We build research equipment to order for hospital laboratories and engineering schools. Several have asked for a motorized bone fixation positioning frame: it fixes to a femur and aims drill sleeves into the femoral neck.

1. Quantity: 20 a year, each for a single customer. Cost aim: 3,500 euros a set, without the control box.
2. It must fix to the bone with 6 mm bone pins threaded M6 at the outer end. Our customers' ring-fixator nuts, 10 mm across flats, must fit them.
3. The guide must take one 7 mm drill sleeve. Around it, parallel and within 11 mm, it must take at least five sleeves of 5.5 mm.
4. Three motor-driven adjustments: at least 22 mm along the bone, 18 mm in height, and 4 degrees in the plane of the neck. On the training femur, a neck-shaft angle of 125 degrees must lie inside that range.
5. Each adjustment must push 150 N, move at 1 mm/s, and hold 150 N with the power off.
6. The guide must carry 1 kg of sleeve and leaning drill.
7. The motors run on 24 V from a separate control box.
8. Without pins and stand, the frame may weigh 0.9 kg at most and measure 350 mm at most along the thigh.
9. A drill with a 30 mm chuck must reach every sleeve at every setting.
10. Each set comes with its pins and a full-size adult training femur on a table stand. The stand must stand unaided, with the bone at least 230 mm above the table.
11. It is used indoors under drapes and wiped down with disinfectant. It is for models and specimens, not patients, so no medical approval is needed.

## Design

## What 150 N means for a small frame

The 1 kg payload is 10 N, so the drives set the strength. Three cases count: 150 N along the bone, 150 N upward against a held guide, and 150 N of swing while a sleeve holds the guide. At 20 sets a year no mould or die pays, so pieces are turned, milled, laser cut or sawn.

## One side of the thigh, on two pins

| Choice | Taken | Weighed against it | Why that loses |
|---|---|---|---|
| Carrier | Bar on two pins, 191.5 mm apart | Two rings round the thigh | Aluminium rings of 240 mm, 22 x 4 mm, add 0.36 kg: 1.1 kg in all |
| Angle | Push the knee end across | Turn the bar at the hip pin | 150 N x 191.5 mm = 29 N·m at the pivot |
| Motor | 20 mm stepper, 3.71:1 gearbox | Same motor, direct | 40 N·mm holding against 67 needed |
| | | 28 mm motor, direct | Three at about 0.2 kg bring the frame to 1.0 kg |
| Screw | M4 sliding screw | Small ball screw | The load drives it back, so it needs three brakes; it also costs more |

Motor 1 moves the bar along the bone. Motor 3 pushes its knee end in or out. A swivel at each pin and a free slide at the knee let the bar follow without jamming. Motor 2 rides on the guide block and lifts it on two uprights.

The stops leave 25.5 mm of length, 20 mm of height and 16 mm at the knee, which is 16/191.5 = 4.8 degrees.

## Aiming at 125 degrees, and room for the drill

The sleeve holes lean 42 degrees toward the hip, so they make 132 degrees with the bar. The femur's shaft leans 5.5 degrees to the bar. The swing of -3.6 to +1.2 degrees then gives 123 to 128 degrees. One 7 mm hole has six 5.5 mm holes round it, the farthest 9.5 mm away.

Motor 3 stands in the drill's way. One thumb screw releases it, while its lead screw stays in its bearings and holds the aim. Behind the bar, the nearest remaining edge then lies 45 mm along and 24 mm behind the outermost hole: 45 cos 42° - 24 sin 42° = 17 mm from its axis. The chuck needs 15 mm. A D-shaped coupling lets the motor back in at one angle only, so the step count holds.

## From motor to bone

With thread friction of 0.15, 150 N at the screw takes 150 x 1.77 x tan 13.4° = 63 N·mm, plus 4 for the bearings. Through 3.71:1 at 90 percent that is 20 N·mm at the motor. Friction in the guides adds to it:

- Length: the hip pivot lies 15 mm off the screw. 2,250 N·mm over two guides and 10.4 mm puts 108 N on each of four bushes, so friction adds 65 N.
- Height: the sleeves lie 32 mm off the screw, which cocks the upright bushes.

| Axis | Screw force for 150 N out | Motor torque needed | Holding torque at the set current |
|---|---|---|---|
| Length | 215 N | 28 N·mm | 40 at 0.60 A |
| Height, at the middle sleeve | about 200 N | 26 N·mm | 40 at 0.60 A |
| Swing | 150 N | 20 N·mm | 28 at 0.42 A |

Motor 3 runs below its full 0.6 A, so that it stalls near 220 N. Motor 2 needs all of it: at 0.55 A the knee-side sleeves, farthest from its screw, would get only about 140 N. At 0.60 A they get 140 x 0.60/0.55 = 153 N, and the motor stalls at 232 N. At 1 mm/s the motor turns at 1/0.7 x 3.71 x 60 = 318 rpm. The lead angle is 3.6 degrees and the friction angle about 10, so the screws lock themselves. Each driver can therefore drop to a quarter of its current after a move, which cuts the winding heat to a sixteenth.

Each screw has two 5 x 10 x 4 thrust bearings, one on either side of a web, preloaded by a disc spring. The gearbox shaft slides in the coupling and takes no thrust. It sees at most 0.15 N·m, which the supplier must confirm.

## Three thin places

**Pins.** The length load bends the hip pin at its bone thread, with a 5.6 mm core: 150 x 90.75/17.2 = 790 MPa. The height load puts up to 106 N on the knee pin, and with the swing fully out it acts 147 mm from the bone: 106 x 147/16.2 = 960 MPa. Annealed 316 would bend, so the pins are cut from extra-hard implant bar of about 1,200 MPa yield.

**Front plate.** It alone ties the two beams, and it dips under the sleeves. With the guide held, the swing load twists its 7 x 3 mm limb by 7.3 N·m in mid travel and 9.0 N·m at the far end of the length travel. The latter gives 9,000/(0.25 x 7 x 3²) = 570 MPa of shear, equal to about 990 MPa in tension. It is hardened to 45 HRC, about 1,200 MPa yield.

**Knee guides.** 75 N on each 4 mm shaft, 34 mm out: 2,550/6.28 = 406 MPa. Hardened shafts carry that.

## Pieces, materials, processes

| Pieces | Material | Process, and what it asks |
|---|---|---|
| Beams, guide block, motor and tie plates | 6061-T6, anodised | Milled; 3 mm inside corners on beams and block; sleeve holes reamed on an angle plate |
| Collar, trunnion, bearing housings, motor rings | 6061-T6, anodised except the housings | Turned, milled where needed, then drilled in jigs |
| Front plate, arcs | 420 stainless | Laser cut; the plate is then milled and hardened |
| Carriages | 303 stainless | Milled |
| Sockets, lead screws, cup rings | 303 stainless | Turned; hip socket's tongue and the screws' couplings milled |
| Nuts, plunger, bushes | Phosphor bronze | Turned; slots in the plunger and two upright bushes milled |
| Bone pins | 316, extra hard | Turned; flats and flutes milled |
| Ball posts, ball pads | 420 stainless | Turned, milled, then hardened |
| Ball cups | Free-cutting steel, zinc plated | Turned |
| Brace tubes | S355, yellow zinc | Sawn and tapped |
| Table bar | 6061-T6, anodised | Sawn from 15 mm square bar and drilled |

Gearmotors, thrust bearings, ground shafts, screws, shims, disc springs, the foam femur and the stand's screw clamp are bought.

## A stand that sets by hand

Two tube braces with a locking ball joint at each end carry the pins. They stand on a base of two arcs joined by M6 rods. The bar sits 305 mm above the table and the lowest point of the bone about 263 mm.

Loose on the table, the stand would tip at a few newtons along a sleeve. A 15 mm square table bar therefore lies beside the knee arc, held by the same nuts. It runs 85 mm past the base on the drill's side, to the table's edge, where a screw clamp from the box grips it 30 mm from its end. A drill pushed with 50 N, 303 mm up, then asks at most 50 x 303/132 = 115 N of the clamp. Drawn back with 20 N, it would tip the stand over the knee arc, only 8.8 mm from the clamp, and asks 0.58 x 20 x 303/8.8 = 400 N. A small screw clamp gives both.

## Cables, assembly and service

One 3.8 mm four-core cable leaves each motor. Yellow, green and white sleeves mark them, and they run down together to three keyed plugs. That of motor 3 leaves downward, out of the drill's way.

1. Press nuts, bushes, guides and dowels into beams and carriages.
2. Set both beams on the front plate, slide the guide block in from behind, and pass the uprights through. Tighten the plate's screws once the block runs freely.
3. Fit both carriages, then the motor plate and tie plate.
4. Build each drive with a shim chosen by depth gauge. Push its housing in straight while a key in the coupling runs the screw into its nut.
5. Zero the axes on the bench, never on a bone. Then clamp the frame to the pins.

Each motor comes off by one screw without disturbing its lead screw; motor 2 is wrapped in tape, which is cut off first. There are no sensors. After a stall or a power loss, three gaps are read with a calliper and keyed in.

## Check against the brief

| Need | Verdict |
|---|---|
| 1. 20 a year | Met: no piece needs a mould or die |
| 1. 3,500 euros | Not costed; sliding screws, bronze bushes and step counting without sensors serve it. Quotes for all pieces have to be gathered before release |
| 2. 6 mm pins, M6 nuts | Met: 48 mm of M6 on each 6 mm pin, nuts 10 mm across flats |
| 3. Sleeves | Met: one of 7 mm, six of 5.5 mm within 9.5 mm |
| 4. Travel | Met: 25.5 mm, 20 mm, 4.8 degrees; 123 to 128 degrees |
| 5. 150 N at 1 mm/s | To be tested; estimates are 157, 153 and 155 N. Height is reckoned at the knee-side sleeves, its worst place, and has only 2 percent in hand |
| 5. Hold without power | Met by the lead angle; to be tested under vibration |
| 6. 1 kg | To be tested; 10 N along a sleeve moves the guide an estimated 0.2 mm |
| 7. 24 V | Met: a 24 V, 2 A supply in the separate box feeds the three drivers |
| 8. 0.9 kg, 350 mm | 0.77 kg estimated, to be weighed; 314 mm, met |
| 9. 30 mm chuck | Missed with motor 3 in place; met only with motor 3 taken off, at 17 mm against 15. Buyers must be asked whether that will do; if not, the motor has to move out of the drill's way |
| 10. Stand | Height met: bone at 263 mm against 230. It stands unaided only until it is drilled on; if buyers won't clamp it, the base must be wider and heavier |
| 11. Wiping down | To be tested on the zinc-plated, bronze and bare aluminium pieces; the motors are not sealed and stay under the drapes, so they need closed covers, not in the model yet, before they are wiped. Their heat under the drapes has to be measured |

Weak spots that stay open:

- A stall along the bone brings the hip pin within a few percent of yield. A stalled lift with the guide held and the swing fully out could bend the knee pin: 960 x 232/150 = 1,480 MPa. Either the bar moves nearer the bone, with the knee pin's lever below 147 x 1,200/1,480 = 119 mm, or a force sensor stops the lift below 150 x 1,200/960 = 188 N.
- A stalled swing with the guide held, at the far end of the length travel, would bend the front plate: 990 x 220/150 = 1,450 MPa. A plate 3.5 mm thick, with screws cut to 6.5 mm so that they stay clear of the uprights and the lift nut, would bring this to about 1,080. Motors 2 and 3 must not run with a sleeve in the bone.
- The frame cannot sense a stall, so the aim is checked by X-ray before each wire. A laboratory without X-ray would need encoders on the screws; we have yet to ask who lacks it.

Left loose, the stand tips at a few newtons along a sleeve, so it is clamped by its table bar for drilling. Whether the braces' ball joints then hold against the drill is to be tested.

design.py (build123d, millimetres) builds the pieces and their assembly, and ends with product, the parts list, where each made piece names the folder of its shop programs. Its other words: bodies: what moves as one, the first standing still; joins: how the copies of a body hold; joints: a tree, each at 0 in the pose drawn; stops: copies that meet at the end of a range; loops: pins that close a linkage; couples: gears, screws, belts and cables; cables: drawn only; order: each copy with the way it comes from, and how far; show: about six seconds of the product at work; in_place: wound, tied or threaded where it sits; yearly: how many are made in a year; spec: the ratings, loads, sizes and flows of such a product; lead: screwed in along its way; drives: what moves each axis; tools: tool points with their payload; unit: two parts of one bought reducer or screw. Part 1 of 2:

FILE: design.py
"""Three-motor aiming and positioning frame for the femur, on a model bone and its demonstration stand."""

import math

from build123d import *


X, Y, Z = Vector(1, 0, 0), Vector(0, 1, 0), Vector(0, 0, 1)
UP, DOWN = (Align.CENTER, Align.CENTER, Align.MIN), (Align.CENTER, Align.CENTER, Align.MAX)

# ---- Fits and threads
LEAD_IN = 0.3  # chamfer on bores and shaft ends
EDGE = 0.5  # chamfer round the guide block and the front plate
PLAY = 0.03  # running and slip fits
TIGHT = 0.03  # press fits
PIN_TIGHT = 0.02  # press fits of 2 mm pins
POINT = 0.3  # height of a drill's point, in diameters
PITCH = {2: 0.4, 2.5: 0.45, 3: 0.5, 4: 0.7, 5: 0.8, 6: 1}
FINE = 1  # pitch of the fine threads on the braces
DOG_D = 2  # point or journal of an M3 screw, ISO 4753 and DIN 927

# ---- Bar: two T-shaped beams and the front plate; x along it, z = 0 on its axis
BAR_Z = 305  # height of the bar's axis over the table
BAR_END, WIDTH, BEAM_H = 76, 12.5, 8
END_T, END_H = 6.5, 36  # end blocks
ROOT_R = 3  # cutter's radius in the inside corners of beams and guide block
HIP_BEAM_TIP, KNEE_BEAM_TIP = -3.5, 42
GUIDE_D, GUIDE_Z = 4, 13.5
HIP_GUIDE_L, KNEE_GUIDE_L = 47, 53
GUIDE_SEAT, GUIDE_THREAD = 4, 5  # the hip guides' ends are screwed on to the floors of their seats in the motor plate
UPRIGHT_X, UPRIGHT_L = 47, 62
LIFT_X = -12  # lead screw of axis 2
WINDOW_X, WINDOW_D = (-62.5, -33, 62.5), 6.5  # windows for marker wires, through beams and rails
END_HOLE_D, END_HOLE_L = 4.5, 4  # takes the tip of the lead screw
PLATE_T, PLATE_END, PLATE_R, PLATE_HOLE_D = 3, 68, 1, 2.9
DROP_X, DROP_Z, LIMB = (-7.5, 41), -32, 7
PLATE_HRC = 45
PLATE_SCREW_X = (*WINDOW_X, LIFT_X, UPRIGHT_X)
DOWEL_X, DOWEL_D, DOWEL_L, DOWEL_OUT = (-66, -51, 51, 66), 2, 4, 1.5  # each pair keeps its beam's upright square within 2 mrad
DOWEL_ROOM = 0.7  # beyond each end of a dowel
TIE_X, TIE_T, TIE_W, TIE_H = 119, 3.5, 10.5, 34

# ---- Guide block; z = 0 in its middle
BLOCK_Z = -2  # where it stands on the bar
BLOCK_END, BLOCK_H, RAIL_H = 67, 39, 5.5
BLOCK_W = 12  # narrower than the beams, so that it runs 0.25 clear of the front plate
WEB_X, RAIL_R = (0, 38.5), 1
CLUSTER_X, COLUMN, ROW = 20, 8, 9.5
# The holes lean toward the hip, in the plane of the rods. The yaw stroke sets them to 123 to 128 degrees from the shaft on these rods,
# and to 128 to 133 on rods that hold the bar parallel to it; each further 10 mm less of knee rod adds 3 degrees
SLANT = 42
SLEEVE_D, CENTRE_SLEEVE_D = 5.5, 7
CLUSTER = [(0, 0, CENTRE_SLEEVE_D), *((0, s * ROW, SLEEVE_D) for s in (1, -1)), *((c * COLUMN, s * ROW / 2, SLEEVE_D) for c in (-1, 1) for s in (1, -1))]
AIM = Y.rotate(Axis.Z, -SLANT)  # the sleeves' direction, away from the bone
LOCK_X, LOCK_SEAT_D, LOCK_SEAT_L = 19, 6.5, 2  # the middle one of the sleeve screws, and their counterbores
RAIL_WINDOW_D, STRIP_WINDOW_D, LIFT_HOLE_D = 5.5, 4, 4.5
MARK_X, MARK_D, MARK_L = (-53.5, -41.5), 1.6, 1.5  # marker holes in the upper rail
POST_BUSH_D, POST_BUSH_HEAD_D, POST_BUSH_HEAD_L = 6.5, 8, 5.5
FLOAT, BUSH_FLAT = 0.4, 2.9  # the knee-side bushes have slots that leave their upright this much room each way along the bar; a flat clocks them

# ---- Gearmotor; z = 0 on the gearbox's face, the shaft toward +z
MOTOR_W, MOTOR_L, MOTOR_CAP, MOTOR_CORNER = 20, 38, 6.5, 1.5
MOTOR_HOLES = 16  # NEMA 8
GEAR_D, RING_L, ADAPTER_L, FLANGE_W, FLANGE_T = 22, 15, 5.5, 21, 2.5
GEAR_L = RING_L + ADAPTER_L + FLANGE_T
PILOT_D, PILOT_L, FACE_PCD = 14, 1.5, 18
SHAFT_D, SHAFT_L, SHAFT_FLAT = 6, 6.5, 2.5  # the shaft is ordered short
ROTOR_D, ROTOR_SHAFT_D, SUN_D, RING_BORE = 10, 4, 6.6, 18
GEAR_RATIO = 3.71

# ---- Motor ring, lead screw and bearing housing, in the gearmotor's frame
HOUSING_D, HOUSING_L, MOTOR_RING_L = 23, 12, 5  # the ring stays on the gearbox, and plugs into the housing
SPIGOT_D, SPIGOT_L = 14, 5.5  # of both ring and housing
THRUST_BORE, THRUST_D, THRUST_H, RACE_T = 5, 10, 4, 1.2  # F5-10M
HEAD_D, HEAD_Z, HEAD_ROOM = 9.8, (1.8, 8), 10.4  # coupling head
COUPLING_D, COUPLING_FLAT, COUPLING_R, COUPLING_PILOT = 6.1, 2.6, 1, 5  # the shaft slides in a D-shaped socket, so that no thrust reaches the gearbox
WEB_T, WEB_BORE = 1.5, 5.5
STACK_END = HEAD_Z[1] + 2 * THRUST_H + WEB_T
SHIM_T = 0.3  # chosen for each drive, 0.15 to 0.9 in steps of 0.05, to bring the disc spring to its fitted height
DISC_BORE, DISC_D, DISC_T, DISC_FITTED = 5.2, 10, 0.4, 0.5  # DIN 2093 B10, 0.7 high when free: it preloads the bearings with 195 N
JOURNAL_END = STACK_END + SHIM_T + DISC_FITTED  # the nut draws the washer tight against this shoulder
SCREW_D, SCREW_END = 4, 56
SHORT_SCREW_END = 43  # the screw of axis 3 ends 1.1 short of the key pin, which cannot reach it
WASHER_BORE, WASHER_D, WASHER_T = 4.05, 8, 1  # DIN 988
RUN_OUT = 0.95  # the thread ends this far from the shoulder, and the plain length centres the washer
FACE_SCREW_Z, FACE_SEAT_D = 2.8, 4
LOCK_ANGLES, LOCK_Z = ((60, -60), (-90, 150), (-30, -150)), 3  # the two radial screws that clamp each housing, and how far behind the mount's face
# Cone points bear in countersinks that lie nearer the shoulder than the screws do: each screw draws the shoulder tight with about 450 N
SEAT_D, SEAT_HOLE_D, SEAT_OFFSET, CONE_NOSE = 3.6, 1.5, 0.25, 0.8
SEAT_ANGLES, MOTOR_LOCK = range(0, 360, 60), 180  # the seats in a housing's spigot, and the screw that clamps the motor ring
CONE_TIP = (SPIGOT_D - PLAY - SEAT_D + CONE_NOSE) / 2 + SEAT_OFFSET  # from the axis
MOUNT_SCREW_L, CONE_SCREW_L, THUMB_SCREW_L = 7, 5, 8  # the heads stay clear of the work
HOUSING_TURNS = (0, 90, 90)  # of the housings in their mounts: the motors' screws face down or lie under the tape
MOUNT_BORE_L, NUT_ROOM_D, NUT_ROOM_L = 7.5, 8.5, 10  # the thrust nut turns clear of the floor whatever its bearings' height

# ---- Axis 1: motor plate, hip carriage and socket
MOUNT_T, MOUNT_R = 6, 3
MOUNT_X = END_T - BAR_END - HIP_GUIDE_L + GUIDE_SEAT - MOUNT_T  # the motor plate's outer face
HIP_X, HIP_T = -98.5, 8
FORK_H, FORK_END, FORK_R, PIVOT_Y = 11, -19, 3, -15
FORK_ROOT = -8.7  # centre of the slot's round end
PIVOT_D, PIVOT_L = 4, 8  # DIN 923 M3
BUSH_D, BUSH_L, FLANGE_D, FLANGE_L = 6, 3.4, 7.5, 1.5  # one from each side of a carriage
BUSH_BORE = 4.07  # closes to about 4.04 when the bush is pressed in
NUT_L, NUT_SEAT_D = 4.5, 8.2  # body of a drive nut, and the recess for its flange in the hip beam
LIFT_NUT_BORE = BUSH_D - 0.01  # the hip beam is aluminium, and grips its drive nut with a tighter fit
RECESS_D, RECESS_L = 9, 2.7  # room for the thrust nut
SOCKET_D, ROD_BORE = 11, 6.1
TONGUE_D, TONGUE_T, TONGUE_TAIL = 9, 5, 2  # the tail lengthens the faces that keep the bar from rolling
FORK_GAP = TONGUE_T + PLAY
HIP_SOCKET_Z, HIP_SOCKET_SCREW, HIP_SOCKET_BORE = (5.5, 21), 17.5, 13  # ends and screw measured from the pivot, the bore's depth from the socket's end

# ---- Axis 2: collar; z = 0 on the face toward the drive
COLLAR_H, CHEEK_X, CHEEK_SEAT, CHEEK_SEAT_D = 12, 5, 9, 4.3
CHEEK_SCREWS, CHEEK_PIN = ((1, -1), (1, 1), (-1, 1)), (-1, -1)  # signs of x and y
CHEEK_PIN_L = 6
WRAP_T, WRAP_START = 0.4, 11  # tape; it begins this far ahead of the gearbox

# ---- Axis 3: knee carriage, trunnion, plunger and socket
KNEE_X, KNEE_T, KNEE_H, KNEE_R = 93, 10, 38, 3
YOKE_X, YOKE_W, YOKE_H = (6, 7.5), 6.5, 19  # the web that ties both arms together; it lets the trunnion swing 12 degrees
TRUNNION_W, TRUNNION_H, TRUNNION_D = 10.2, 14, 20
TRUNNION_Y, BLOCK_FRONT, BOSS_END = (7, 10, 17), -7, -20  # cone's foot, cone's top, face; ends of block and boss
PIN_THREAD, PIN_L, PIN_WAY_D = 3, 1.6, 3.2  # swivel screws, DIN 927 M3
PLUNGER_D, PLUNGER_PLAY, PLUNGER_Y = 7, 0.03, (-34, 3)
PLUNGER_THREAD, PLUNGER_BORE = 6, 4.3
KEY_Y, KEY_D, KEY_L, KEY_THREAD = -16.5, 2.8, 2, 5  # DIN 922 M4: its dog point runs in a slot through the plunger's wall
KEYWAY_W, KEYWAY_FLOOR = 2.85, 1.5
LUG_Z, LUG_FLANK = 9.2, 12  # the key's head seats on a lug under the boss
PLUNGER_SCREW_L, PLUNGER_DOG = 7, 1  # the socket's screw has a short dog point in the plunger's wall
KNEE_SOCKET_Y, KNEE_SCREW_Y = (-47, -24), (-41, -30)

LENGTH_RANGE = (HIP_X + HIP_T / 2 + FLANGE_L + BAR_END, HIP_X - HIP_T / 2 - FLANGE_L - MOUNT_X - MOUNT_T)
HEIGHT_RANGE = (BEAM_H / 2 - (BLOCK_Z + BLOCK_H / 2 - RAIL_H), -BEAM_H / 2 - (BLOCK_Z - BLOCK_H / 2 + RAIL_H))
YAW_STROKE = 16
YAW_RANGE = (KNEE_SOCKET_Y[1] - BOSS_END, KNEE_SOCKET_Y[1] - BOSS_END + YAW_STROKE)

# ---- Bone rods; z = 0 at the socket end
ROD_D, ROD_THREAD = 6, 48  # the M6 thread ends just past the brace's nuts
ROD_FLATS, ROD_FLAT_L = 4.5, 11  # for the T-handle and the socket's screw
HIP_ROD_L, HIP_BONE_THREAD = 102, 19.25  # its plain shank lies in the bone's wall, and it ends short of the wires' way up the neck
KNEE_ROD_L, KNEE_BONE_THREAD = 129, 33  # it holds in both walls of the shaft
BONE_PITCH, BONE_ROOT, BONE_ANGLE = 2.75, 1.8, 60  # bone thread: pitch, width of the groove's floor, angle of its flanks
BONE_CORE = (5.6, 4.8)  # at the shank and at the point: the core is thickest where the rod is bent most
ROD_NOSE_D, ROD_POINT, FLUTE_D, FLUTE_L = 2.5, 2.5, 3, 7  # blunt point with two cutting flutes
HIP_ROD_Y, KNEE_ROD_Y = PIVOT_Y - HIP_SOCKET_Z[1] + HIP_SOCKET_BORE, PLUNGER_Y[0] - 0.5
RODS = [(HIP_X, HIP_ROD_Y, HIP_ROD_L, HIP_BONE_THREAD), (KNEE_X, KNEE_ROD_Y, KNEE_ROD_L, KNEE_BONE_THREAD)]

# ---- Braces; posts, cups, pads and rings have the ball's centre at their origin
BALL_D, NECK_D, NECK_END, NECK_R = 12, 5.5, 8.5, 1.5
POST_D, EYE_T, EYE_FLAT = 10, 3.5, 6
POST_START = NECK_END + (POST_D - NECK_D) / 2
SHORT_POST, LONG_POST = 22, 37
HIP_EYE_Y, KNEE_EYE_Y, HIP_POST_SWING = -62.5, -70.5, 10
CUP_D, CUP_BOLT_Z, BOLT_D, BOLT_L = 16.5, -8, 5, 12
CUP_Z = (1.8, -4, -12, -15.5, -24)  # rim, shoulder, start of the taper, foot, end of the stud
CUP_THREAD, CUP_PLAY, CUP_BORE_Z, WELL_D, WELL_Z, STUD_D, RELIEF_L = 15, 0.2, -3, 8, -12, 8, 1.5
RING_D, RING_TOP, RING_MOUTH = 17.5, 4, 10.3
PAD_D, PAD_Z, PAD_SEAT = 7.9, (-11.7, -4.9), 118  # the pad presses the ball against the ring
RAMP_D, RAMP_Z, BOLT_NOSE = 5, -8.7, 1  # a 90 degree countersink in the pad, under the bolt's axis: the bolt's cone point lifts it until both are in line
TUBE_D, TUBE_WALL, TUBE_THREAD = 10, 1.5, 11
HIP_TUBE_L, KNEE_TUBE_L = 231, 211

# ---- Base: two ring-fixator arcs on two threaded rods; x along the far rod from its end
BASE_AT, BASE_TURN = (-54, 78.5), -9
ARC_X, ARC_T, ARC_R, ARC_W, ARC_TOP = (21.5, 161), 4, 128, 22, 46
ARC_SPAN, ARC_OVER, ARC_END_R = 160, 7.5, 4.5
ARC_HOLE_D, ARC_ROWS, ARC_STEP = 5, (121, 113), 7
BASE_ROD_L, BASE_ROD_Z, BASE_HOLE_D = 185, 7.5, 6.5
NEAR_ROD_X = 13
TABLE_BAR_W, TABLE_BAR_L = 2 * BASE_ROD_Z, 260  # square bar beside the knee arc, clamped to the table's edge
NUT_H = 5.2  # ISO 4032 M6

# ---- Model femur: x, y from and to, height of the middle, half its thickness
FEMUR = [(-117.5, -119, -111, 3, 3), (-114.5, -127, -106, 2, 7.5), (-108, -133, -103, 1, 11), (-99, -139, -101.5, 0, 13), (-89, -149, -100, -1.5, 14.5),
         (-80, -153.5, -106.5, -4, 15.5), (-70, -152, -111.5, -6, 16), (-58, -149, -115.5, -7.5, 15.5), (-43, -148, -117.5, -8, 15), (-20, -150, -120.5, -8, 14),
         (11, -153.5, -124, -7.5, 13), (49, -157, -129, -6, 13), (93, -160.5, -135, -4, 12.5), (137, -164, -138.5, -3, 12.5), (178, -168, -139.5, -2.5, 14),
         (212, -173, -140, -3, 16), (242, -179.5, -140.5, -5, 19), (263, -186.5, -140, -7, 23), (280, -194.5, -137.5, -8.5, 26), (293, -197.5, -136.5, -9, 26),
         (302.5, -196, -139, -9, 22), (309, -189, -146, -9, 15), (312, -177, -158, -9, 5.5)]
FEMUR_HEAD, FEMUR_HEAD_R = Vector(-122.5, -168, 1), 21
FEMUR_NECK = [(10, 18, 17), (18, 15, 13.5), (27, 14.5, 12), (36, 18, 12), (45, 23, 12), (54, 17, 10)]  # from the head's centre, half width, half thickness
FEMUR_LEAN, NECK_ANGLE = 5.5, 125  # degrees from the bar to the shaft, and from the shaft to the neck
CONDYLE_X, CONDYLE_Y, CONDYLE_Z, CONDYLE_R = 297, (-184, -150), -20, 21.5
NECK_SLANT = NECK_ANGLE - 90 + FEMUR_LEAN

CABLE_D, SLEEVE_OD, BINDING_D, PLUG_SIZE = 3.8, 5, 9, (40, 15, 9)


# ================================================================ features

def place(origin, z_dir=Z, x_dir=None):
    return Location(Plane(origin=origin, z_dir=z_dir, x_dir=x_dir))


def radial(angle):
    return Vector(math.cos(math.radians(angle)), math.sin(math.radians(angle)), 0)


def hole(at, along, d, depth, lead=0, point=False):
    """A hole from a face, with a lead-in chamfer and the drill's point."""
    with Locations(place(at, along)):
        Cylinder(d / 2, depth, align=UP, mode=Mode.SUBTRACT)
        if lead:
            Cone(d / 2 + lead, d / 2, lead, align=UP, mode=Mode.SUBTRACT)
        if point:
            with Locations((0, 0, depth)):
                Cone(d / 2, 0, POINT * d, align=UP, mode=Mode.SUBTRACT)


def tapped(at, along, d, depth, drilled=None):
    """A metric tapped hole; a blind one is drilled deeper than its thread."""
    hole(at, along, d, depth)
    if drilled:
        hole(at, along, d - PITCH[d], drilled, point=True)


def cone_seat(shoulder, angle):
    """Mouth and direction of the countersink for a cone point, in the spigot that stands on the shoulder at this z."""
    return radial(angle) * (SPIGOT_D - PLAY) / 2 + Z * (shoulder + LOCK_Z - SEAT_OFFSET), -radial(angle)


def section(points):
    """Half the section of a round piece, from (diameter, z) corners."""
    with BuildSketch(Plane.XZ, mode=Mode.PRIVATE) as sketch:
        with BuildLine():
            Polyline([(d / 2, z) for d, z in points], close=True)
        make_face()
    return sketch.sketch


def outline(corners, plane):
    """A flat outline from (u, v) or (u, v, radius) corners."""
    with BuildSketch(plane, mode=Mode.PRIVATE) as sketch:
        with BuildLine():
            Polyline([c[:2] for c in corners], close=True)
        make_face()
        for u, v, radius in (c for c in corners if len(c) == 3):
            fillet(sketch.vertices().sort_by_distance((u, v, 0))[0], radius)
    return sketch.sketch


def mirrored(half):
    """The corners of an outline that is symmetric about v = 0, from its upper half."""
    return half + [(u, -v, *radius) for u, v, *radius in reversed(half)]


# ================================================================ bar

BEAM_DOWEL_L, PLATE_DOWEL_L = DOWEL_L - DOWEL_OUT + DOWEL_ROOM, DOWEL_OUT + DOWEL_ROOM


def beam_outline(side, tip):
    outer, inner = side * BAR_END, side * (BAR_END - END_T)
    return mirrored([(tip, BEAM_H / 2), (inner, BEAM_H / 2, ROOT_R), (inner, END_H / 2), (outer, END_H / 2)])


def beam_holes(side):
    """Windows, plate screws and dowels of the hip (-1) or knee (+1) beam."""
    mine = lambda row: [x for x in row if x * side > 0]
    return mine(WINDOW_X), mine(PLATE_SCREW_X), mine(DOWEL_X)


def beam(side, tip):
    windows, screws, dowels = beam_holes(side)
    outer = side * BAR_END
    with BuildPart() as part:
        extrude(outline(beam_outline(side, tip), Plane.XZ), WIDTH / 2, both=True)
        for z in (GUIDE_Z, -GUIDE_Z):
            hole((outer, 0, z), -side * X, GUIDE_D - TIGHT, END_T, LEAD_IN)
        hole((outer, 0, 0), -side * X, END_HOLE_D, END_HOLE_L, point=True)
        for x in windows:
            hole((x, 0, BEAM_H / 2), -Z, WINDOW_D, BEAM_H, LEAD_IN)
        hole((side * UPRIGHT_X, 0, BEAM_H / 2), -Z, GUIDE_D + PLAY, BEAM_H, LEAD_IN)
        tapped((side * UPRIGHT_X, WIDTH / 2, 0), -Y, 3, WIDTH / 2)
        if side < 0:
            hole((LIFT_X, 0, BEAM_H / 2), -Z, NUT_SEAT_D, FLANGE_L)
            hole((LIFT_X, 0, BEAM_H / 2 - FLANGE_L), -Z, LIFT_NUT_BORE, BEAM_H - FLANGE_L, LEAD_IN)
        for x in screws:
            tapped((x, -WIDTH / 2, 0), Y, 2.5, WIDTH / 2)
        for x in dowels:
            hole((x, -WIDTH / 2, 0), Y, DOWEL_D - PIN_TIGHT, BEAM_DOWEL_L)
    return part.part


def make_hip_beam():
    return beam(-1, HIP_BEAM_TIP)


def make_knee_beam():
    return beam(1, KNEE_BEAM_TIP)


PLATE_OUTLINE = [(x, z, PLATE_R) for x, z in [
    (-PLATE_END, BEAM_H / 2), (-PLATE_END, -BEAM_H / 2), (DROP_X[0], -BEAM_H / 2), (DROP_X[0], DROP_Z), (DROP_X[1], DROP_Z), (DROP_X[1], -BEAM_H / 2),
    (PLATE_END, -BEAM_H / 2), (PLATE_END, BEAM_H / 2), (DROP_X[1] - LIMB, BEAM_H / 2), (DROP_X[1] - LIMB, DROP_Z + LIMB),
    (DROP_X[0] + LIMB, DROP_Z + LIMB), (DROP_X[0] + LIMB, BEAM_H / 2)]]


def make_front_plate():
    """Ties the beams together; its drop leaves the cluster free. z = 0 lies on the beams."""
    with BuildPart() as part:
        extrude(outline(PLATE_OUTLINE, Plane.XY), PLATE_T, dir=Z)
        chamfer(part.edges().group_by(Axis.Z)[-1], EDGE)
        for x in PLATE_SCREW_X:
            hole((x, 0, 0), Z, PLATE_HOLE_D, PLATE_T)
        for x in DOWEL_X:
            hole((x, 0, 0), Z, DOWEL_D + PLAY, PLATE_DOWEL_L)
    return part.part


def make_tie_plate():
    with BuildPart() as part:
        with BuildSketch():
            Rectangle(TIE_H, TIE_W)
        extrude(amount=TIE_T)
        for x in (GUIDE_Z, -GUIDE_Z):
            hole((x, 0, 0), Z, GUIDE_D + PLAY, TIE_T, LEAD_IN)
            tapped((x, -TIE_W / 2, TIE_T / 2), Y, 2, TIE_W / 2)
    return part.part


LOCK_THREAD = (HOUSING_D - SPIGOT_D) / 2 + 1


def lock_holes(n):
    """The two radial screws in the mount of drive n, whose face lies at z = 0 and whose bore runs toward +z."""
    return [(radial(a) * HOUSING_D / 2 + Z * LOCK_Z, -radial(a)) for a in LOCK_ANGLES[n - 1]]


def motor_plate_plan():
    with BuildSketch(mode=Mode.PRIVATE) as plan:
        Rectangle(END_H, WIDTH)
        Circle(HOUSING_D / 2)
        fillet(plan.vertices().filter_by(lambda v: abs(v.X) < HOUSING_D / 2 and abs(abs(v.Y) - WIDTH / 2) < 0.01), MOUNT_R)
    return plan.sketch


def make_motor_plate():
    """Carries drive 1 on the ends of the hip guides; x is up, z = 0 faces the drive."""
    with BuildPart() as part:
        extrude(motor_plate_plan(), MOUNT_T)
        hole((0, 0, 0), Z, SPIGOT_D, MOUNT_T, LEAD_IN)
        for x in (GUIDE_Z, -GUIDE_Z):
            hole((x, 0, MOUNT_T), -Z, GUIDE_D + PLAY, GUIDE_SEAT, LEAD_IN)
            hole((x, 0, MOUNT_T), -Z, 2.2, MOUNT_T)
        for at, along in lock_holes(1):
            tapped(at, along, 3, LOCK_THREAD)
    return part.part


# ================================================================ guide block

RAIL_Z, SLOT_Z = (BLOCK_H - RAIL_H) / 2, BLOCK_H / 2 - RAIL_H
BLOCK_HALF = [(WEB_X[1], SLOT_Z, ROOT_R), (BLOCK_END, SLOT_Z, RAIL_R), (BLOCK_END, BLOCK_H / 2, RAIL_R),
              (-BLOCK_END, BLOCK_H / 2, RAIL_R), (-BLOCK_END, SLOT_Z, RAIL_R), (WEB_X[0], SLOT_Z, ROOT_R)]
BLOCK_OUTLINE = mirrored(BLOCK_HALF)
SLEEVE_LOCKS = [(LOCK_X - COLUMN, ROW / 2), (LOCK_X, ROW), (LOCK_X + COLUMN, ROW / 2)]  # x and the height of the sleeve below


def make_guide_block():
    """Holds the drill sleeves, slanted toward the femoral neck, and rides on the uprights."""
    front, back = -BLOCK_W / 2, BLOCK_W / 2
    with BuildPart() as part:
        extrude(outline(BLOCK_OUTLINE, Plane.XZ), BLOCK_W / 2, both=True)
        chamfer([edge for face in part.faces().filter_by(Axis.Y) for edge in face.edges()], EDGE)
        for x, z, d in CLUSTER:
            hole(Vector(CLUSTER_X + x, 0, z) - AIM * BLOCK_W, AIM, d, 2 * BLOCK_W)
        for x, z in SLEEVE_LOCKS:
            hole((x, 0, BLOCK_H / 2), -Z, LOCK_SEAT_D, LOCK_SEAT_L)
            tapped((x, 0, BLOCK_H / 2), -Z, 3, BLOCK_H / 2 - z)
        for x in WINDOW_X:
            hole((x, 0, BLOCK_H / 2), -Z, RAIL_WINDOW_D, RAIL_H, LEAD_IN)
            hole((x, 0, -BLOCK_H / 2), Z, STRIP_WINDOW_D, RAIL_H, LEAD_IN)
        for x in (UPRIGHT_X, -UPRIGHT_X):
            for side in (1, -1):
                hole((x, 0, side * BLOCK_H / 2), -side * Z, POST_BUSH_D, RAIL_H, LEAD_IN)
                tapped((x, front, side * RAIL_Z), Y, 2, BLOCK_W / 2)
        hole((LIFT_X, 0, BLOCK_H / 2), -Z, LIFT_HOLE_D, RAIL_H)
        tapped((LIFT_X + CHEEK_X, front, RAIL_Z), Y, 2, BLOCK_W)
        tapped((LIFT_X - CHEEK_X, back, RAIL_Z), -Y, 2, BLOCK_W / 2)
        hole((LIFT_X - CHEEK_X, front, RAIL_Z), Y, DOWEL_D - PIN_TIGHT, BLOCK_W / 2)
        for x in MARK_X:
            hole((x, front, RAIL_Z), Y, MARK_D, MARK_L, point=True)
    return part.part


def flanged(d, length, head_d, head_l, bore):
    """Section of a headed bush: the head lies below z = 0."""
    c = LEAD_IN
    return [(bore + 2 * c, -head_l), (head_d - 2 * c, -head_l), (head_d, c - head_l), (head_d, 0), (d, 0), (d, length - c), (d - c, length), (bore, length), (bore, c - head_l)]


def make_upright_bush():
    with BuildPart() as part:
        revolve(section(flanged(POST_BUSH_D - PLAY, RAIL_H, POST_BUSH_HEAD_D, POST_BUSH_HEAD_L, GUIDE_D + PLAY)), Axis.Z)
    return part.part


def make_floating_bush():
    """Guides the block across the bar only, so that errors in the uprights' pitch and lean cannot bind it; the flat faces +y."""
    with BuildPart() as part:
        add(make_upright_bush())
        with BuildSketch():
            SlotCenterToCenter(2 * FLOAT, GUIDE_D + PLAY)
        extrude(amount=RAIL_H + POST_BUSH_HEAD_L, both=True, mode=Mode.SUBTRACT)
        with Locations((0, BUSH_FLAT + 1, 0)):
            Box(POST_BUSH_D, 2, RAIL_H, align=UP, mode=Mode.SUBTRACT)
    return part.part


def make_guide_bush():
    with BuildPart() as part:
        revolve(section(flanged(BUSH_D + TIGHT, BUSH_L, FLANGE_D, FLANGE_L, BUSH_BORE)), Axis.Z)
    return part.part


def make_drive_nut():
    with BuildPart() as part:
        revolve(section(flanged(BUSH_D + TIGHT, NUT_L, FLANGE_D, FLANGE_L, SCREW_D)), Axis.Z)
    return part.part


CHEEK_GAP = BLOCK_W + 0.05


def cheek_mouth(sx, sy):
    return Vector(-sy * HOUSING_D / 2, -sx * CHEEK_X, COLLAR_H + RAIL_H / 2)


def make_collar():
    """Straddles the upper rail and carries drive 2; z = 0 faces the drive and +z points down, as in the drive."""
    end, c = COLLAR_H + RAIL_H, LEAD_IN
    with BuildPart() as part:
        revolve(section([(SPIGOT_D + 2 * c, 0), (HOUSING_D - 2 * c, 0), (HOUSING_D, c), (HOUSING_D, end - c), (HOUSING_D - 2 * c, end), (NUT_ROOM_D, end),
                         (NUT_ROOM_D, MOUNT_BORE_L), (SPIGOT_D, MOUNT_BORE_L), (SPIGOT_D, c)]), Axis.Z)
        with Locations((0, 0, COLLAR_H)):
            Box(CHEEK_GAP, HOUSING_D, RAIL_H, align=UP, mode=Mode.SUBTRACT)
        for sx, sy in (*CHEEK_SCREWS, CHEEK_PIN):
            hole(cheek_mouth(sx, sy), sy * X, CHEEK_SEAT_D, HOUSING_D / 2 - CHEEK_SEAT)
            hole(cheek_mouth(sx, sy), sy * X, DOWEL_D + PLAY if (sx, sy) == CHEEK_PIN else 2.2, HOUSING_D / 2)
        for at, along in lock_holes(2):
            tapped(at, along, 3, LOCK_THREAD)
    return part.part


# ================================================================ drives

FACE_HOLES = [radial(a) * FACE_PCD / 2 for a in (45, 135, 225, 315)]
WEB_Z = HEAD_Z[1] + THRUST_H
PILOT_BORE_L = PILOT_L + 0.3
SEAT_CONE = (SEAT_D - SEAT_HOLE_D) / 2
MOUTH_END = MOTOR_RING_L + SPIGOT_L + 0.2
MOTOR_LOCK_AT = radial(MOTOR_LOCK) * HOUSING_D / 2 + Z * (MOTOR_RING_L + LOCK_Z)


def make_motor_ring():
    """Screwed to the gearbox; its spigot plugs into the bearing housing, where one screw clamps and clocks it."""
    end, c, spigot = MOTOR_RING_L + SPIGOT_L, LEAD_IN, SPIGOT_D - PLAY
    with BuildPart() as part:
        revolve(section([(PILOT_D + 2 * c, 0), (HOUSING_D - 2 * c, 0), (HOUSING_D, c), (HOUSING_D, MOTOR_RING_L),
                         (spigot, MOTOR_RING_L), (spigot, end - c), (spigot - 2 * c, end),
                         (HEAD_ROOM + 2 * c, end), (HEAD_ROOM, end - c), (HEAD_ROOM, PILOT_BORE_L), (PILOT_D, PILOT_BORE_L), (PILOT_D, c)]), Axis.Z)
        for at in FACE_HOLES:
            hole(at, Z, 2.2, MOTOR_RING_L)
            hole(at + Z * MOTOR_RING_L, -Z, FACE_SEAT_D, MOTOR_RING_L - FACE_SCREW_Z)
        hole(*cone_seat(MOTOR_RING_L, MOTOR_LOCK), SEAT_HOLE_D, SPIGOT_D / 4, SEAT_CONE)
    return part.part


def make_bearing_housing():
    """Stays in its mount with the lead screw; its web lies between the two thrust bearings."""
    start, end, c, spigot = MOTOR_RING_L, HOUSING_L + SPIGOT_L, LEAD_IN, SPIGOT_D - PLAY
    with BuildPart() as part:
        revolve(section([(SPIGOT_D + 2 * c, start), (HOUSING_D - 2 * c, start), (HOUSING_D, start + c), (HOUSING_D, HOUSING_L),
                         (spigot, HOUSING_L), (spigot, end - c), (spigot - 2 * c, end),
                         (THRUST_D + 2 * c, end), (THRUST_D, end - c), (THRUST_D, WEB_Z + WEB_T), (WEB_BORE, WEB_Z + WEB_T), (WEB_BORE, WEB_Z), (THRUST_D, WEB_Z),
                         (THRUST_D, MOUTH_END + c), (THRUST_D + 2 * c, MOUTH_END), (SPIGOT_D, MOUTH_END), (SPIGOT_D, start + c)]), Axis.Z)
        for a in SEAT_ANGLES:
            hole(*cone_seat(HOUSING_L, a), SEAT_HOLE_D, SPIGOT_D / 4, SEAT_CONE)
        tapped(MOTOR_LOCK_AT, -radial(MOTOR_LOCK), 3, LOCK_THREAD)
    return part.part


COUPLING_L = SHAFT_L + 0.5 - HEAD_Z[0]


def coupling_plan():
    """The socket for the gearbox's 6 mm shaft with its flat."""
    with BuildSketch(Plane.XY.offset(HEAD_Z[0]), mode=Mode.PRIVATE) as plan:
        Circle(COUPLING_D / 2)
        with Locations((-COUPLING_FLAT - 1, 0)):
            Rectangle(2, COUPLING_D, mode=Mode.SUBTRACT)
        fillet(plan.vertices().filter_by(lambda v: v.X < 0), COUPLING_R)
    return plan.sketch


def lead_screw(end):
    """M4 screw, bearing journal and coupling in one."""
    c, journal = LEAD_IN, THRUST_BORE - PLAY
    with BuildPart() as part:
        revolve(section([(0, HEAD_Z[0]), (HEAD_D - 2 * c, HEAD_Z[0]), (HEAD_D, HEAD_Z[0] + c), (HEAD_D, HEAD_Z[1]), (journal, HEAD_Z[1]), (journal, JOURNAL_END),
                         (SCREW_D, JOURNAL_END), (SCREW_D, end - 0.5), (SCREW_D - 1, end), (0, end)]), Axis.Z)
        hole((0, 0, HEAD_Z[0]), Z, COUPLING_PILOT, COUPLING_L, (COUPLING_D - COUPLING_PILOT) / 2 + c)
        extrude(coupling_plan(), COUPLING_L, dir=Z, mode=Mode.SUBTRACT)
    return part.part


def make_lead_screw():
    return lead_screw(SCREW_END)


def make_short_lead_screw():
    return lead_screw(SHORT_SCREW_END)


def make_stator():
    """Stepper: end caps and wound stack, with its tie screws and the screws of the gearbox's flange."""
    front, tail = -GEAR_L, -GEAR_L - MOTOR_L
    with BuildPart() as part:
        for start, length, width, corner in ((tail, MOTOR_CAP, MOTOR_W, MOTOR_CORNER), (tail + MOTOR_CAP, MOTOR_L - 2 * MOTOR_CAP, MOTOR_W - 0.4, MOTOR_CORNER + 0.3),
                                             (front - MOTOR_CAP, MOTOR_CAP, MOTOR_W, MOTOR_CORNER)):
            with BuildSketch(Plane.XY.offset(start)) as plan:
                Rectangle(width, width)
                chamfer(plan.vertices(), corner)
            extrude(amount=length)
        hole((0, 0, tail), Z, ROTOR_SHAFT_D + PLAY, MOTOR_L)
        hole((0, 0, tail), Z, 7, 1.2)
        hole((0, 0, tail + MOTOR_CAP - 0.5), Z, ROTOR_D + 0.4, MOTOR_L - 2 * MOTOR_CAP + 1)
        with Locations((0, 0, tail)), GridLocations(MOTOR_W - 3, MOTOR_W - 3, 2, 2):
            Box(5, 5, 1.6, align=UP, mode=Mode.SUBTRACT)
        with Locations((0, 0, tail + 0.2)), GridLocations(MOTOR_HOLES - 0.5, MOTOR_HOLES - 0.5, 2, 2):
            Cylinder(1.5, 1.6, align=UP)
        with Locations((0, 0, front)), GridLocations(MOTOR_HOLES, MOTOR_HOLES, 2, 2):
            Cylinder(1, FLANGE_T, align=UP)
        with Locations((0, 0, front + FLANGE_T)), GridLocations(MOTOR_HOLES, MOTOR_HOLES, 2, 2):
            Cylinder(1.7, 1.6, align=UP)
        with Locations((1 - MOTOR_W / 2, 0, tail)):
            Box(6, SLEEVE_OD + 1, MOTOR_CAP + 1, align=UP, mode=Mode.SUBTRACT)  # outlet of the leads
    return part.part


SUN_Z = (-RING_L + 1, -RING_L + 6)


def make_rotor():
    """Magnet rotor, with the sun gear on its shaft."""
    back, front = -GEAR_L - MOTOR_L + MOTOR_CAP, -GEAR_L - MOTOR_CAP
    end = back - MOTOR_CAP + 0.5
    with BuildPart() as part:
        revolve(section([(0, end), (ROTOR_SHAFT_D, end), (ROTOR_SHAFT_D, back), (ROTOR_D, back), (ROTOR_D, front), (ROTOR_SHAFT_D, front),
                         (ROTOR_SHAFT_D, SUN_Z[0]), (SUN_D, SUN_Z[0]), (SUN_D, SUN_Z[1] - 0.5), (0, SUN_Z[1] - 0.5)]), Axis.Z)
        with Locations((0, 0, end)):
            Box(ROTOR_SHAFT_D, 0.8, 1.2, align=UP, mode=Mode.SUBTRACT)  # the shaft is ordered with a slot for a screwdriver
    return part.part


def make_gear_flange():
    with BuildPart() as part:
        with BuildSketch(Plane.XY.offset(-GEAR_L)):
            RectangleRounded(FLANGE_W, FLANGE_W, 2.5)
            Circle(ROTOR_SHAFT_D, mode=Mode.SUBTRACT)
            with GridLocations(MOTOR_HOLES, MOTOR_HOLES, 2, 2):
                Circle(1.05, mode=Mode.SUBTRACT)
        extrude(amount=FLANGE_T)
    return part.part


def make_gear_adapter():
    """Scalloped for the heads of the flange's screws."""
    with BuildPart() as part:
        with BuildSketch(Plane.XY.offset(-RING_L - ADAPTER_L)):
            Circle(GEAR_D / 2)
            Circle(ROTOR_SHAFT_D, mode=Mode.SUBTRACT)
        extrude(amount=ADAPTER_L)
        with Locations((0, 0, -RING_L - ADAPTER_L)), GridLocations(MOTOR_HOLES, MOTOR_HOLES, 2, 2):
            Cylinder(1.9, 2.5, align=UP, mode=Mode.SUBTRACT)
    return part.part


def make_gear_ring():
    """Ring gear with the output bearing, pilot and four M2 holes."""
    c, pilot, room = LEAD_IN, PILOT_D - PLAY, SUN_Z[1] + 3
    with BuildPart() as part:
        revolve(section([(RING_BORE, -RING_L), (GEAR_D, -RING_L), (GEAR_D, -c), (GEAR_D - 2 * c, 0), (pilot, 0), (pilot, PILOT_L - c), (pilot - 2 * c, PILOT_L),
                         (SHAFT_D + 0.02, PILOT_L), (SHAFT_D + 0.02, room), (RING_BORE, room)]), Axis.Z)
        for at in FACE_HOLES:
            hole(at, -Z, 2, 5)
    return part.part


def make_gear_carrier():
    """Three planets, their carrier and the output shaft with its flat."""
    shaft, planet = SHAFT_D - 0.02, (RING_BORE - SUN_D) / 2
    with BuildPart() as part:
        revolve(section([(0, SUN_Z[1]), (RING_BORE - 2, SUN_Z[1]), (RING_BORE - 2, SUN_Z[1] + 2.9), (shaft, SUN_Z[1] + 2.9), (shaft, SHAFT_L - LEAD_IN),
                         (shaft - 2 * LEAD_IN, SHAFT_L), (0, SHAFT_L)]), Axis.Z)
        with Locations((0, 0, SUN_Z[0])), PolarLocations((SUN_D + planet) / 2, 3):
            Cylinder(planet / 2 - 0.1, SUN_Z[1] - SUN_Z[0], align=UP)
        with Locations((-SHAFT_FLAT - 1, 0, HEAD_Z[0])):
            Box(2, SHAFT_D, SHAFT_L, align=UP, mode=Mode.SUBTRACT)
    return part.part


def make_thrust_seat():
    """Housing washer of a thrust ball bearing."""
    with BuildPart() as part:
        revolve(section([(THRUST_BORE + 0.2, 0), (THRUST_D - 0.5, 0), (THRUST_D, 0.25), (THRUST_D, RACE_T), (THRUST_BORE + 0.2, RACE_T)]), Axis.Z)
    return part.part


def make_thrust_runner():
    """Shaft washer of a thrust ball bearing, with the balls in their cage."""
    inner, outer, race = THRUST_BORE, THRUST_D - 0.2, THRUST_H - RACE_T
    with BuildPart() as part:
        revolve(section([(inner + 0.5, THRUST_H), (inner, THRUST_H - 0.25), (inner, race), (inner + 1, race), (inner + 1, RACE_T), (outer - 0.8, RACE_T), (outer - 0.8, race), (outer, race), (outer, THRUST_H)]), Axis.Z)
    return part.part


def make_disc_spring():
    """As fitted: its rim bears on the shim, its eye on the washer."""
    with BuildPart() as part:
        revolve(section([(DISC_BORE, DISC_FITTED - DISC_T), (DISC_D - 0.5, 0), (DISC_D, 0), (DISC_D, DISC_T), (DISC_BORE + 0.5, DISC_FITTED), (DISC_BORE, DISC_FITTED)]), Axis.Z)
    return part.part


def make_wrap():
    """Black tape round drive 2."""
    tail = -GEAR_L - MOTOR_L
    with BuildPart() as part:
        for grow, mode in ((WRAP_T + 0.02, Mode.ADD), (0.02, Mode.SUBTRACT)):
            for z, width, radius in ((WRAP_START + (mode is Mode.SUBTRACT), HOUSING_D, HOUSING_D / 2 - 0.05), (2 - RING_L, HOUSING_D, HOUSING_D / 2 - 0.05), (5 - GEAR_L, GEAR_D + 0.2, 3.5),
                                     (-GEAR_L, GEAR_D + 0.2, 3.5), (-GEAR_L - 5, MOTOR_W, MOTOR_CORNER), (tail - grow, MOTOR_W, MOTOR_CORNER)):
                with BuildSketch(Plane.XY.offset(z)):
                    RectangleRounded(width + 2 * grow, width + 2 * grow, radius + grow)
            loft(ruled=True, mode=mode)
        with BuildSketch(Plane.XY.offset(tail - 1)):
            with Locations((-2, 0)):
                SlotOverall(15, 10)
        extrude(amount=1.5, mode=Mode.SUBTRACT)
    return part.part


# ================================================================ hip end

HIP_OUTLINE = mirrored([(WIDTH / 2, END_H / 2), (-WIDTH / 2, END_H / 2), (-WIDTH / 2, FORK_H / 2, FORK_R), (FORK_END, FORK_H / 2)])


def make_hip_carriage():
    """Runs on the hip guides, takes the nut of axis 1, and has the fork of the hip swivel."""
    with BuildPart() as part:
        extrude(outline(HIP_OUTLINE, Plane.YZ), HIP_T / 2, both=True)
        with BuildSketch(Plane.YZ):
            SlotCenterPoint((FORK_END, 0), (FORK_ROOT, 0), FORK_GAP)
        extrude(amount=HIP_T, both=True, mode=Mode.SUBTRACT)
        hole((HIP_T / 2, 0, 0), -X, BUSH_D, HIP_T, LEAD_IN)
        hole((-HIP_T / 2, 0, 0), X, RECESS_D, RECESS_L)
        for z in (GUIDE_Z, -GUIDE_Z):
            for side in (1, -1):
                hole((side * HIP_T / 2, 0, z), -side * X, BUSH_D, HIP_T / 2, LEAD_IN)
        hole((0, PIVOT_Y, FORK_H / 2), -Z, PIVOT_D + PLAY, FORK_H / 2, LEAD_IN)
        tapped((0, PIVOT_Y, -FORK_H / 2), Z, 3, FORK_H / 2)
    return part.part


def make_hip_socket():
    """Takes the hip rod; its tongue turns in the fork. z runs from the pivot toward the bone, x is up."""
    (start, end), c = HIP_SOCKET_Z, LEAD_IN
    with BuildPart() as part:
        revolve(section([(0, -TONGUE_TAIL), (TONGUE_D, -TONGUE_TAIL), (TONGUE_D, start), (SOCKET_D - 2 * c, start), (SOCKET_D, start + c), (SOCKET_D, end - c),
                         (SOCKET_D - 2 * c, end), (0, end)]), Axis.Z)
        with Locations((0, 0, -TONGUE_TAIL)):
            Sphere(TONGUE_D / 2)
        with Locations(*((s * (TONGUE_T + TONGUE_D) / 2, 0, start) for s in (1, -1))):
            Box(TONGUE_D, SOCKET_D, start + TONGUE_D, align=DOWN, mode=Mode.SUBTRACT)
        hole((TONGUE_T / 2, 0, 0), -X, PIVOT_D + PLAY, TONGUE_T, c)
        hole((0, 0, end), -Z, ROD_BORE, HIP_SOCKET_BORE, c, point=True)
        tapped((SOCKET_D / 2, 0, HIP_SOCKET_SCREW), -X, 2.5, SOCKET_D / 2)
    return part.part


# ================================================================ knee end

JAW_GAP = TRUNNION_H + 2 * PLAY


def yoke_plan():
    with BuildSketch(Plane.YZ.offset(KNEE_T / 2), mode=Mode.PRIVATE) as plan:
        RectangleRounded(YOKE_W, YOKE_H, 1)
    return plan.sketch


def make_knee_carriage():
    """A yoke that runs freely on the knee guides and holds the trunnion between its arms."""
    with BuildPart() as part:
        with BuildSketch():
            RectangleRounded(KNEE_T, WIDTH, KNEE_R)
        extrude(amount=KNEE_H / 2, both=True)
        extrude(yoke_plan(), YOKE_X[1] - KNEE_T / 2, dir=X)
        Box(2 * YOKE_X[0], 2 * WIDTH, JAW_GAP, mode=Mode.SUBTRACT)
        for side in (1, -1):
            for face in (1, -1):
                hole((face * (KNEE_T / 2 + 0.1), 0, side * GUIDE_Z), -face * X, BUSH_D, KNEE_T, LEAD_IN + 0.1)
            hole((0, 0, side * KNEE_H / 2), -side * Z, PIN_WAY_D, KNEE_H / 2 - GUIDE_Z)
            tapped((0, 0, side * GUIDE_Z), -side * Z, 3, GUIDE_Z)
    return part.part


TRUNNION_Z = [TRUNNION_Y[2] - y for y in (TRUNNION_Y[1], TRUNNION_Y[0], 0, BLOCK_FRONT, KEY_Y, BOSS_END)]
PIN_HOLE_L = PIN_L + 0.6


def boss_plan():
    """The trunnion's round boss, with the lug for the key under it."""
    touch = radial(-LUG_FLANK) * KNEE_T / 2
    half = touch.X - (LUG_Z + touch.Y) * math.tan(math.radians(LUG_FLANK))
    with BuildSketch(mode=Mode.PRIVATE) as plan:
        with BuildLine():
            Polyline((-touch.X, touch.Y), (-half, -LUG_Z), (half, -LUG_Z), (touch.X, touch.Y))
            ThreePointArc((touch.X, touch.Y), (0, KNEE_T / 2), (-touch.X, touch.Y))
        make_face()
    return plan.sketch

def make_trunnion():
    """Carries drive 3 and guides the plunger; z = 0 faces the drive, y is up."""
    (cone, foot, pins, front, key, end), c = TRUNNION_Z, LEAD_IN
    with BuildPart() as part:
        revolve(section([(0, 0), (HOUSING_D - 2 * c, 0), (HOUSING_D, c), (HOUSING_D, cone), (TRUNNION_D, foot), (0, foot)]), Axis.Z)
        with BuildSketch(Plane.XY.offset(foot)):
            Rectangle(TRUNNION_W, TRUNNION_H)
        extrude(amount=front - foot)
        extrude(Plane.XY.offset(front) * boss_plan(), end - front, dir=Z)
        hole((0, 0, 0), Z, SPIGOT_D, MOUNT_BORE_L, c)
        hole((0, 0, 0), Z, NUT_ROOM_D, NUT_ROOM_L)
        hole((0, 0, end), -Z, PLUNGER_D, end, c)
        for side in (1, -1):
            hole((0, side * TRUNNION_H / 2, pins), -side * Y, DOG_D + PLAY, PIN_HOLE_L, point=True)
        tapped((0, -LUG_Z, key), Y, 4, LUG_Z)
        for at, along in lock_holes(3):
            tapped(at, along, 3, LOCK_THREAD)
    return part.part


PLUNGER_L = PLUNGER_Y[1] - PLUNGER_Y[0]
# Centres of the slot's round ends: the first stops the stroke, the second lies beyond the other stop
KEYWAY_Z = (PLUNGER_Y[1] - KEY_Y - YAW_RANGE[1] + (KEYWAY_W - KEY_D) / 2, PLUNGER_Y[1] - KEY_Y - YAW_RANGE[0] + 0.5)
PLUNGER_HOLE_Z = PLUNGER_Y[1] - KNEE_SCREW_Y[1]


def make_plunger():
    """The nut of axis 3; z = 0 is its threaded end, y is up."""
    c, d = LEAD_IN, PLUNGER_D - PLUNGER_PLAY
    with BuildPart() as part:
        revolve(section([(SCREW_D + 2 * c, 0), (d - 2 * c, 0), (d, c), (d, PLUNGER_L - c), (d - 2 * c, PLUNGER_L), (PLUNGER_BORE, PLUNGER_L),
                         (PLUNGER_BORE, PLUNGER_THREAD), (SCREW_D, PLUNGER_THREAD), (SCREW_D, c)]), Axis.Z)
        with BuildSketch(Plane.XZ.offset(KEYWAY_FLOOR)):
            SlotCenterPoint((0, sum(KEYWAY_Z) / 2), (0, KEYWAY_Z[0]), KEYWAY_W)
        extrude(amount=d / 2, mode=Mode.SUBTRACT)
        hole((d / 2, 0, PLUNGER_HOLE_Z), -X, DOG_D + PLAY, d / 2)
    return part.part


KNEE_SOCKET_L, KNEE_SOCKET_BORE = KNEE_SOCKET_Y[1] - KNEE_SOCKET_Y[0], KNEE_SOCKET_Y[1] - PLUNGER_Y[0]
KNEE_SCREW_Z = [KNEE_SOCKET_Y[1] - y for y in KNEE_SCREW_Y]


def make_knee_socket():
    """Joins plunger and knee rod; z = 0 is the plunger's end, y is up."""
    c, end = LEAD_IN, KNEE_SOCKET_L
    with BuildPart() as part:
        revolve(section([(PLUNGER_D + 2 * c, 0), (SOCKET_D - 2 * c, 0), (SOCKET_D, c), (SOCKET_D, end - c), (SOCKET_D - 2 * c, end), (ROD_BORE + 2 * c, end),
                         (ROD_BORE, end - c), (ROD_BORE, KNEE_SOCKET_BORE), (PLUNGER_D, KNEE_SOCKET_BORE), (PLUNGER_D, c)]), Axis.Z)
        tapped((0, SOCKET_D / 2, KNEE_SCREW_Z[0]), -Y, 3, SOCKET_D / 2)
        tapped((SOCKET_D / 2, 0, KNEE_SCREW_Z[1]), -X, 3, SOCKET_D / 2)
    return part.part


def bone_groove(core, shrink):
    """One turn of the bone thread's groove, from z = 0, over which the core shrinks by so much."""
    depth = (ROD_D - BONE_CORE[1]) / 2 + 0.1
    flare, cone = depth * math.tan(math.radians(BONE_ANGLE / 2)), -math.atan(shrink / 2 / BONE_PITCH)
    corners = [(core / 2, -BONE_ROOT / 2), (core / 2 + depth, -BONE_ROOT / 2 - flare), (core / 2 + depth, BONE_ROOT / 2 + flare), (core / 2, BONE_ROOT / 2)]
    rails = [Edge.make_helix(BONE_PITCH, BONE_PITCH, r, center=(0, 0, z), angle=math.degrees(cone)) for r, z in corners]
    walls = [Face.make_surface_from_curves(a, b) for a, b in zip(rails, rails[1:] + rails[:1])]
    return Solid(Shell([*walls, *(Face(Wire.make_polygon([rail @ t for rail in rails])) for t in (0, 1))]))


def threaded_pin(length, thread):
    """A rod as it leaves the lathe: the bone thread is cut into the full diameter, deeper toward the point."""
    turns = round(thread / BONE_PITCH)
    shrink = (BONE_CORE[0] - BONE_CORE[1]) / turns
    with BuildPart(mode=Mode.PRIVATE) as part:
        revolve(section([(0, 0), (ROD_D - 1.4, 0), (ROD_D, 0.7), (ROD_D, length - ROD_POINT), (ROD_NOSE_D, length), (0, length)]), Axis.Z)
        for k in range(turns):
            with Locations((0, 0, length - thread + k * BONE_PITCH)):
                add(bone_groove(BONE_CORE[0] - k * shrink, shrink), mode=Mode.SUBTRACT)
    return part.part


def bone_rod(length, thread):
    """A half-pin: drive flats and M6 at the socket end, a plain shank, and a self-tapping bone thread."""
    blank = threaded_pin(length, thread)
    with BuildPart() as part:
        add(blank)
        for side in (1, -1):
            hole((0, side * ROD_D / 2, length), -Z, FLUTE_D, FLUTE_L)
            with Locations((side * (ROD_FLATS + ROD_D) / 2, 0, 0)):
                Box(ROD_D, ROD_D, ROD_FLAT_L, align=UP, mode=Mode.SUBTRACT)
    return part.part


def make_hip_rod():
    return bone_rod(HIP_ROD_L, HIP_BONE_THREAD)


def make_knee_rod():
    return bone_rod(KNEE_ROD_L, KNEE_BONE_THREAD)


# ================================================================ braces and base

NECK_Z = math.sqrt((BALL_D / 2 + NECK_R) ** 2 - (NECK_D / 2 + NECK_R) ** 2)  # centre of the fillet behind the ball
NECK_TOUCH = ((NECK_D / 2 + NECK_R) * BALL_D / (BALL_D + 2 * NECK_R), NECK_Z * BALL_D / (BALL_D + 2 * NECK_R))


def ball_post(length):
    with BuildPart() as part:
        with BuildSketch(Plane.XZ):
            with BuildLine():
                ThreePointArc((0, -BALL_D / 2), (BALL_D / 2, 0), NECK_TOUCH)
                RadiusArc(NECK_TOUCH, (NECK_D / 2, NECK_Z), NECK_R)
                Polyline((NECK_D / 2, NECK_Z), (NECK_D / 2, NECK_END), (POST_D / 2, POST_START), (POST_D / 2, length))
                RadiusArc((POST_D / 2, length), (0, length + POST_D / 2), -POST_D / 2)
                Line((0, length + POST_D / 2), (0, -BALL_D / 2))
            make_face()
        revolve(axis=Axis.Z)
        with Locations(*((s * (EYE_T + POST_D) / 2, 0, length - EYE_FLAT) for s in (1, -1))):
            Box(POST_D, 2 * POST_D, 2 * POST_D, align=UP, mode=Mode.SUBTRACT)
        hole((EYE_T / 2, 0, length), -X, ROD_BORE, EYE_T)
    return part.part


def make_short_post():
    return ball_post(SHORT_POST)


def make_long_post():
    return ball_post(LONG_POST)


CUP_BORE = BALL_D + CUP_PLAY
WELL_TOP = CUP_BORE_Z - (CUP_BORE - WELL_D) / 2


def make_ball_cup():
    rim, shoulder, taper, foot, end = CUP_Z
    with BuildPart() as part:
        revolve(section([(CUP_BORE, rim), (CUP_THREAD - 1.2, rim), (CUP_THREAD, rim - 0.6), (CUP_THREAD, shoulder + RELIEF_L), (CUP_THREAD - 1.3, shoulder + RELIEF_L),
                         (CUP_THREAD - 1.3, shoulder), (CUP_D, shoulder), (CUP_D, taper), (TUBE_D + 1, foot), (STUD_D - 1.4, foot), (STUD_D - 1.4, foot - RELIEF_L),
                         (STUD_D, foot - RELIEF_L), (STUD_D, end + 0.7), (STUD_D - 1.4, end), (0, end), (0, WELL_TOP), (WELL_D, WELL_TOP), (CUP_BORE, CUP_BORE_Z)]), Axis.Z)
        hole((0, 0, WELL_TOP), -Z, WELL_D, WELL_TOP - WELL_Z, point=True)
        tapped((CUP_D / 2, 0, CUP_BOLT_Z), -X, BOLT_D, CUP_D / 2)
    return part.part


PAD_APEX = -BALL_D / 2 / math.sin(math.radians(PAD_SEAT / 2))
PAD_MOUTH = 2 * (PAD_Z[1] - PAD_APEX) * math.tan(math.radians(PAD_SEAT / 2))
BOLT_TIP = (PAD_D - RAMP_D + BOLT_NOSE) / 2 + CUP_BOLT_Z - RAMP_Z  # the cone point lies against the upper side of the countersink


def make_ball_pad():
    """Slides in the cup's well and bears on the ball all round."""
    (foot, top), c = PAD_Z, LEAD_IN
    with BuildPart() as part:
        revolve(section([(0, foot), (PAD_D - 2 * c, foot), (PAD_D, foot + c), (PAD_D, top), (PAD_MOUTH, top), (0, PAD_APEX)]), Axis.Z)
        with Locations(place((PAD_D / 2, 0, RAMP_Z), -X)):
            Cone(RAMP_D / 2, 0, RAMP_D / 2, align=UP, mode=Mode.SUBTRACT)
    return part.part


LIP_ANGLE = 28  # latitude at which the ring bears on the ball
LIP_Z = CUP_Z[0] + 0.2


def lip(z):
    """Diameter of the ring's conical lip at the height z."""
    return (BALL_D - 2 * z * math.sin(math.radians(LIP_ANGLE))) / math.cos(math.radians(LIP_ANGLE))


MOUTH_Z = (BALL_D - RING_MOUTH * math.cos(math.radians(LIP_ANGLE))) / 2 / math.sin(math.radians(LIP_ANGLE))


def make_cup_ring():
    foot = CUP_Z[1]
    with BuildPart() as part:
        revolve(section([(CUP_THREAD, foot), (RING_D - 1, foot), (RING_D, foot + 0.5), (RING_D, RING_TOP - 1.5), (RING_D - 3, RING_TOP), (RING_MOUTH, RING_TOP),
                         (RING_MOUTH, MOUTH_Z), (lip(LIP_Z), LIP_Z), (CUP_THREAD + 0.2, LIP_Z), (CUP_THREAD + 0.2, LIP_Z - RELIEF_L), (CUP_THREAD, LIP_Z - RELIEF_L)]), Axis.Z)
    return part.part


def brace_tube(length):
    with BuildPart() as part:
        with BuildSketch():
            Circle(TUBE_D / 2)
            Circle(TUBE_D / 2 - TUBE_WALL, mode=Mode.SUBTRACT)
        extrude(amount=length)
        hole((0, 0, 0), Z, STUD_D, TUBE_THREAD)
        hole((0, 0, length), -Z, STUD_D, TUBE_THREAD)
    return part.part


def make_hip_brace():
    return brace_tube(HIP_TUBE_L)


def make_knee_brace():
    return brace_tube(KNEE_TUBE_L)


ARC_CENTRE = ARC_TOP - ARC_R
ARC_HOLES = [(s * ARC_SPAN / 2, BASE_ROD_Z, BASE_HOLE_D) for s in (1, -1)] + [
    (r * math.sin(math.radians(k * ARC_STEP / 2)), ARC_CENTRE + r * math.cos(math.radians(k * ARC_STEP / 2)), ARC_HOLE_D)
    for r, steps in zip(ARC_ROWS, (range(-10, 11, 2), range(-9, 10, 2))) for k in steps]


def make_arc():
    """Ring-fixator arc with two rows of holes; it stands on y = 0."""
    with BuildPart() as part:
        with BuildSketch() as plan:
            with Locations((0, ARC_CENTRE)):
                Circle(ARC_R)
                Circle(ARC_R - ARC_W, mode=Mode.SUBTRACT)
            Rectangle(ARC_SPAN + 2 * ARC_OVER, 2 * ARC_TOP, align=(Align.CENTER, Align.MIN), mode=Mode.INTERSECT)
            fillet(plan.vertices().filter_by(lambda v: abs(v.X) > ARC_SPAN / 2), ARC_END_R)
            for x, y, d in ARC_HOLES:
                with Locations((x, y)):
                    Circle(d / 2, mode=Mode.SUBTRACT)
        extrude(amount=ARC_T)
    return part.part
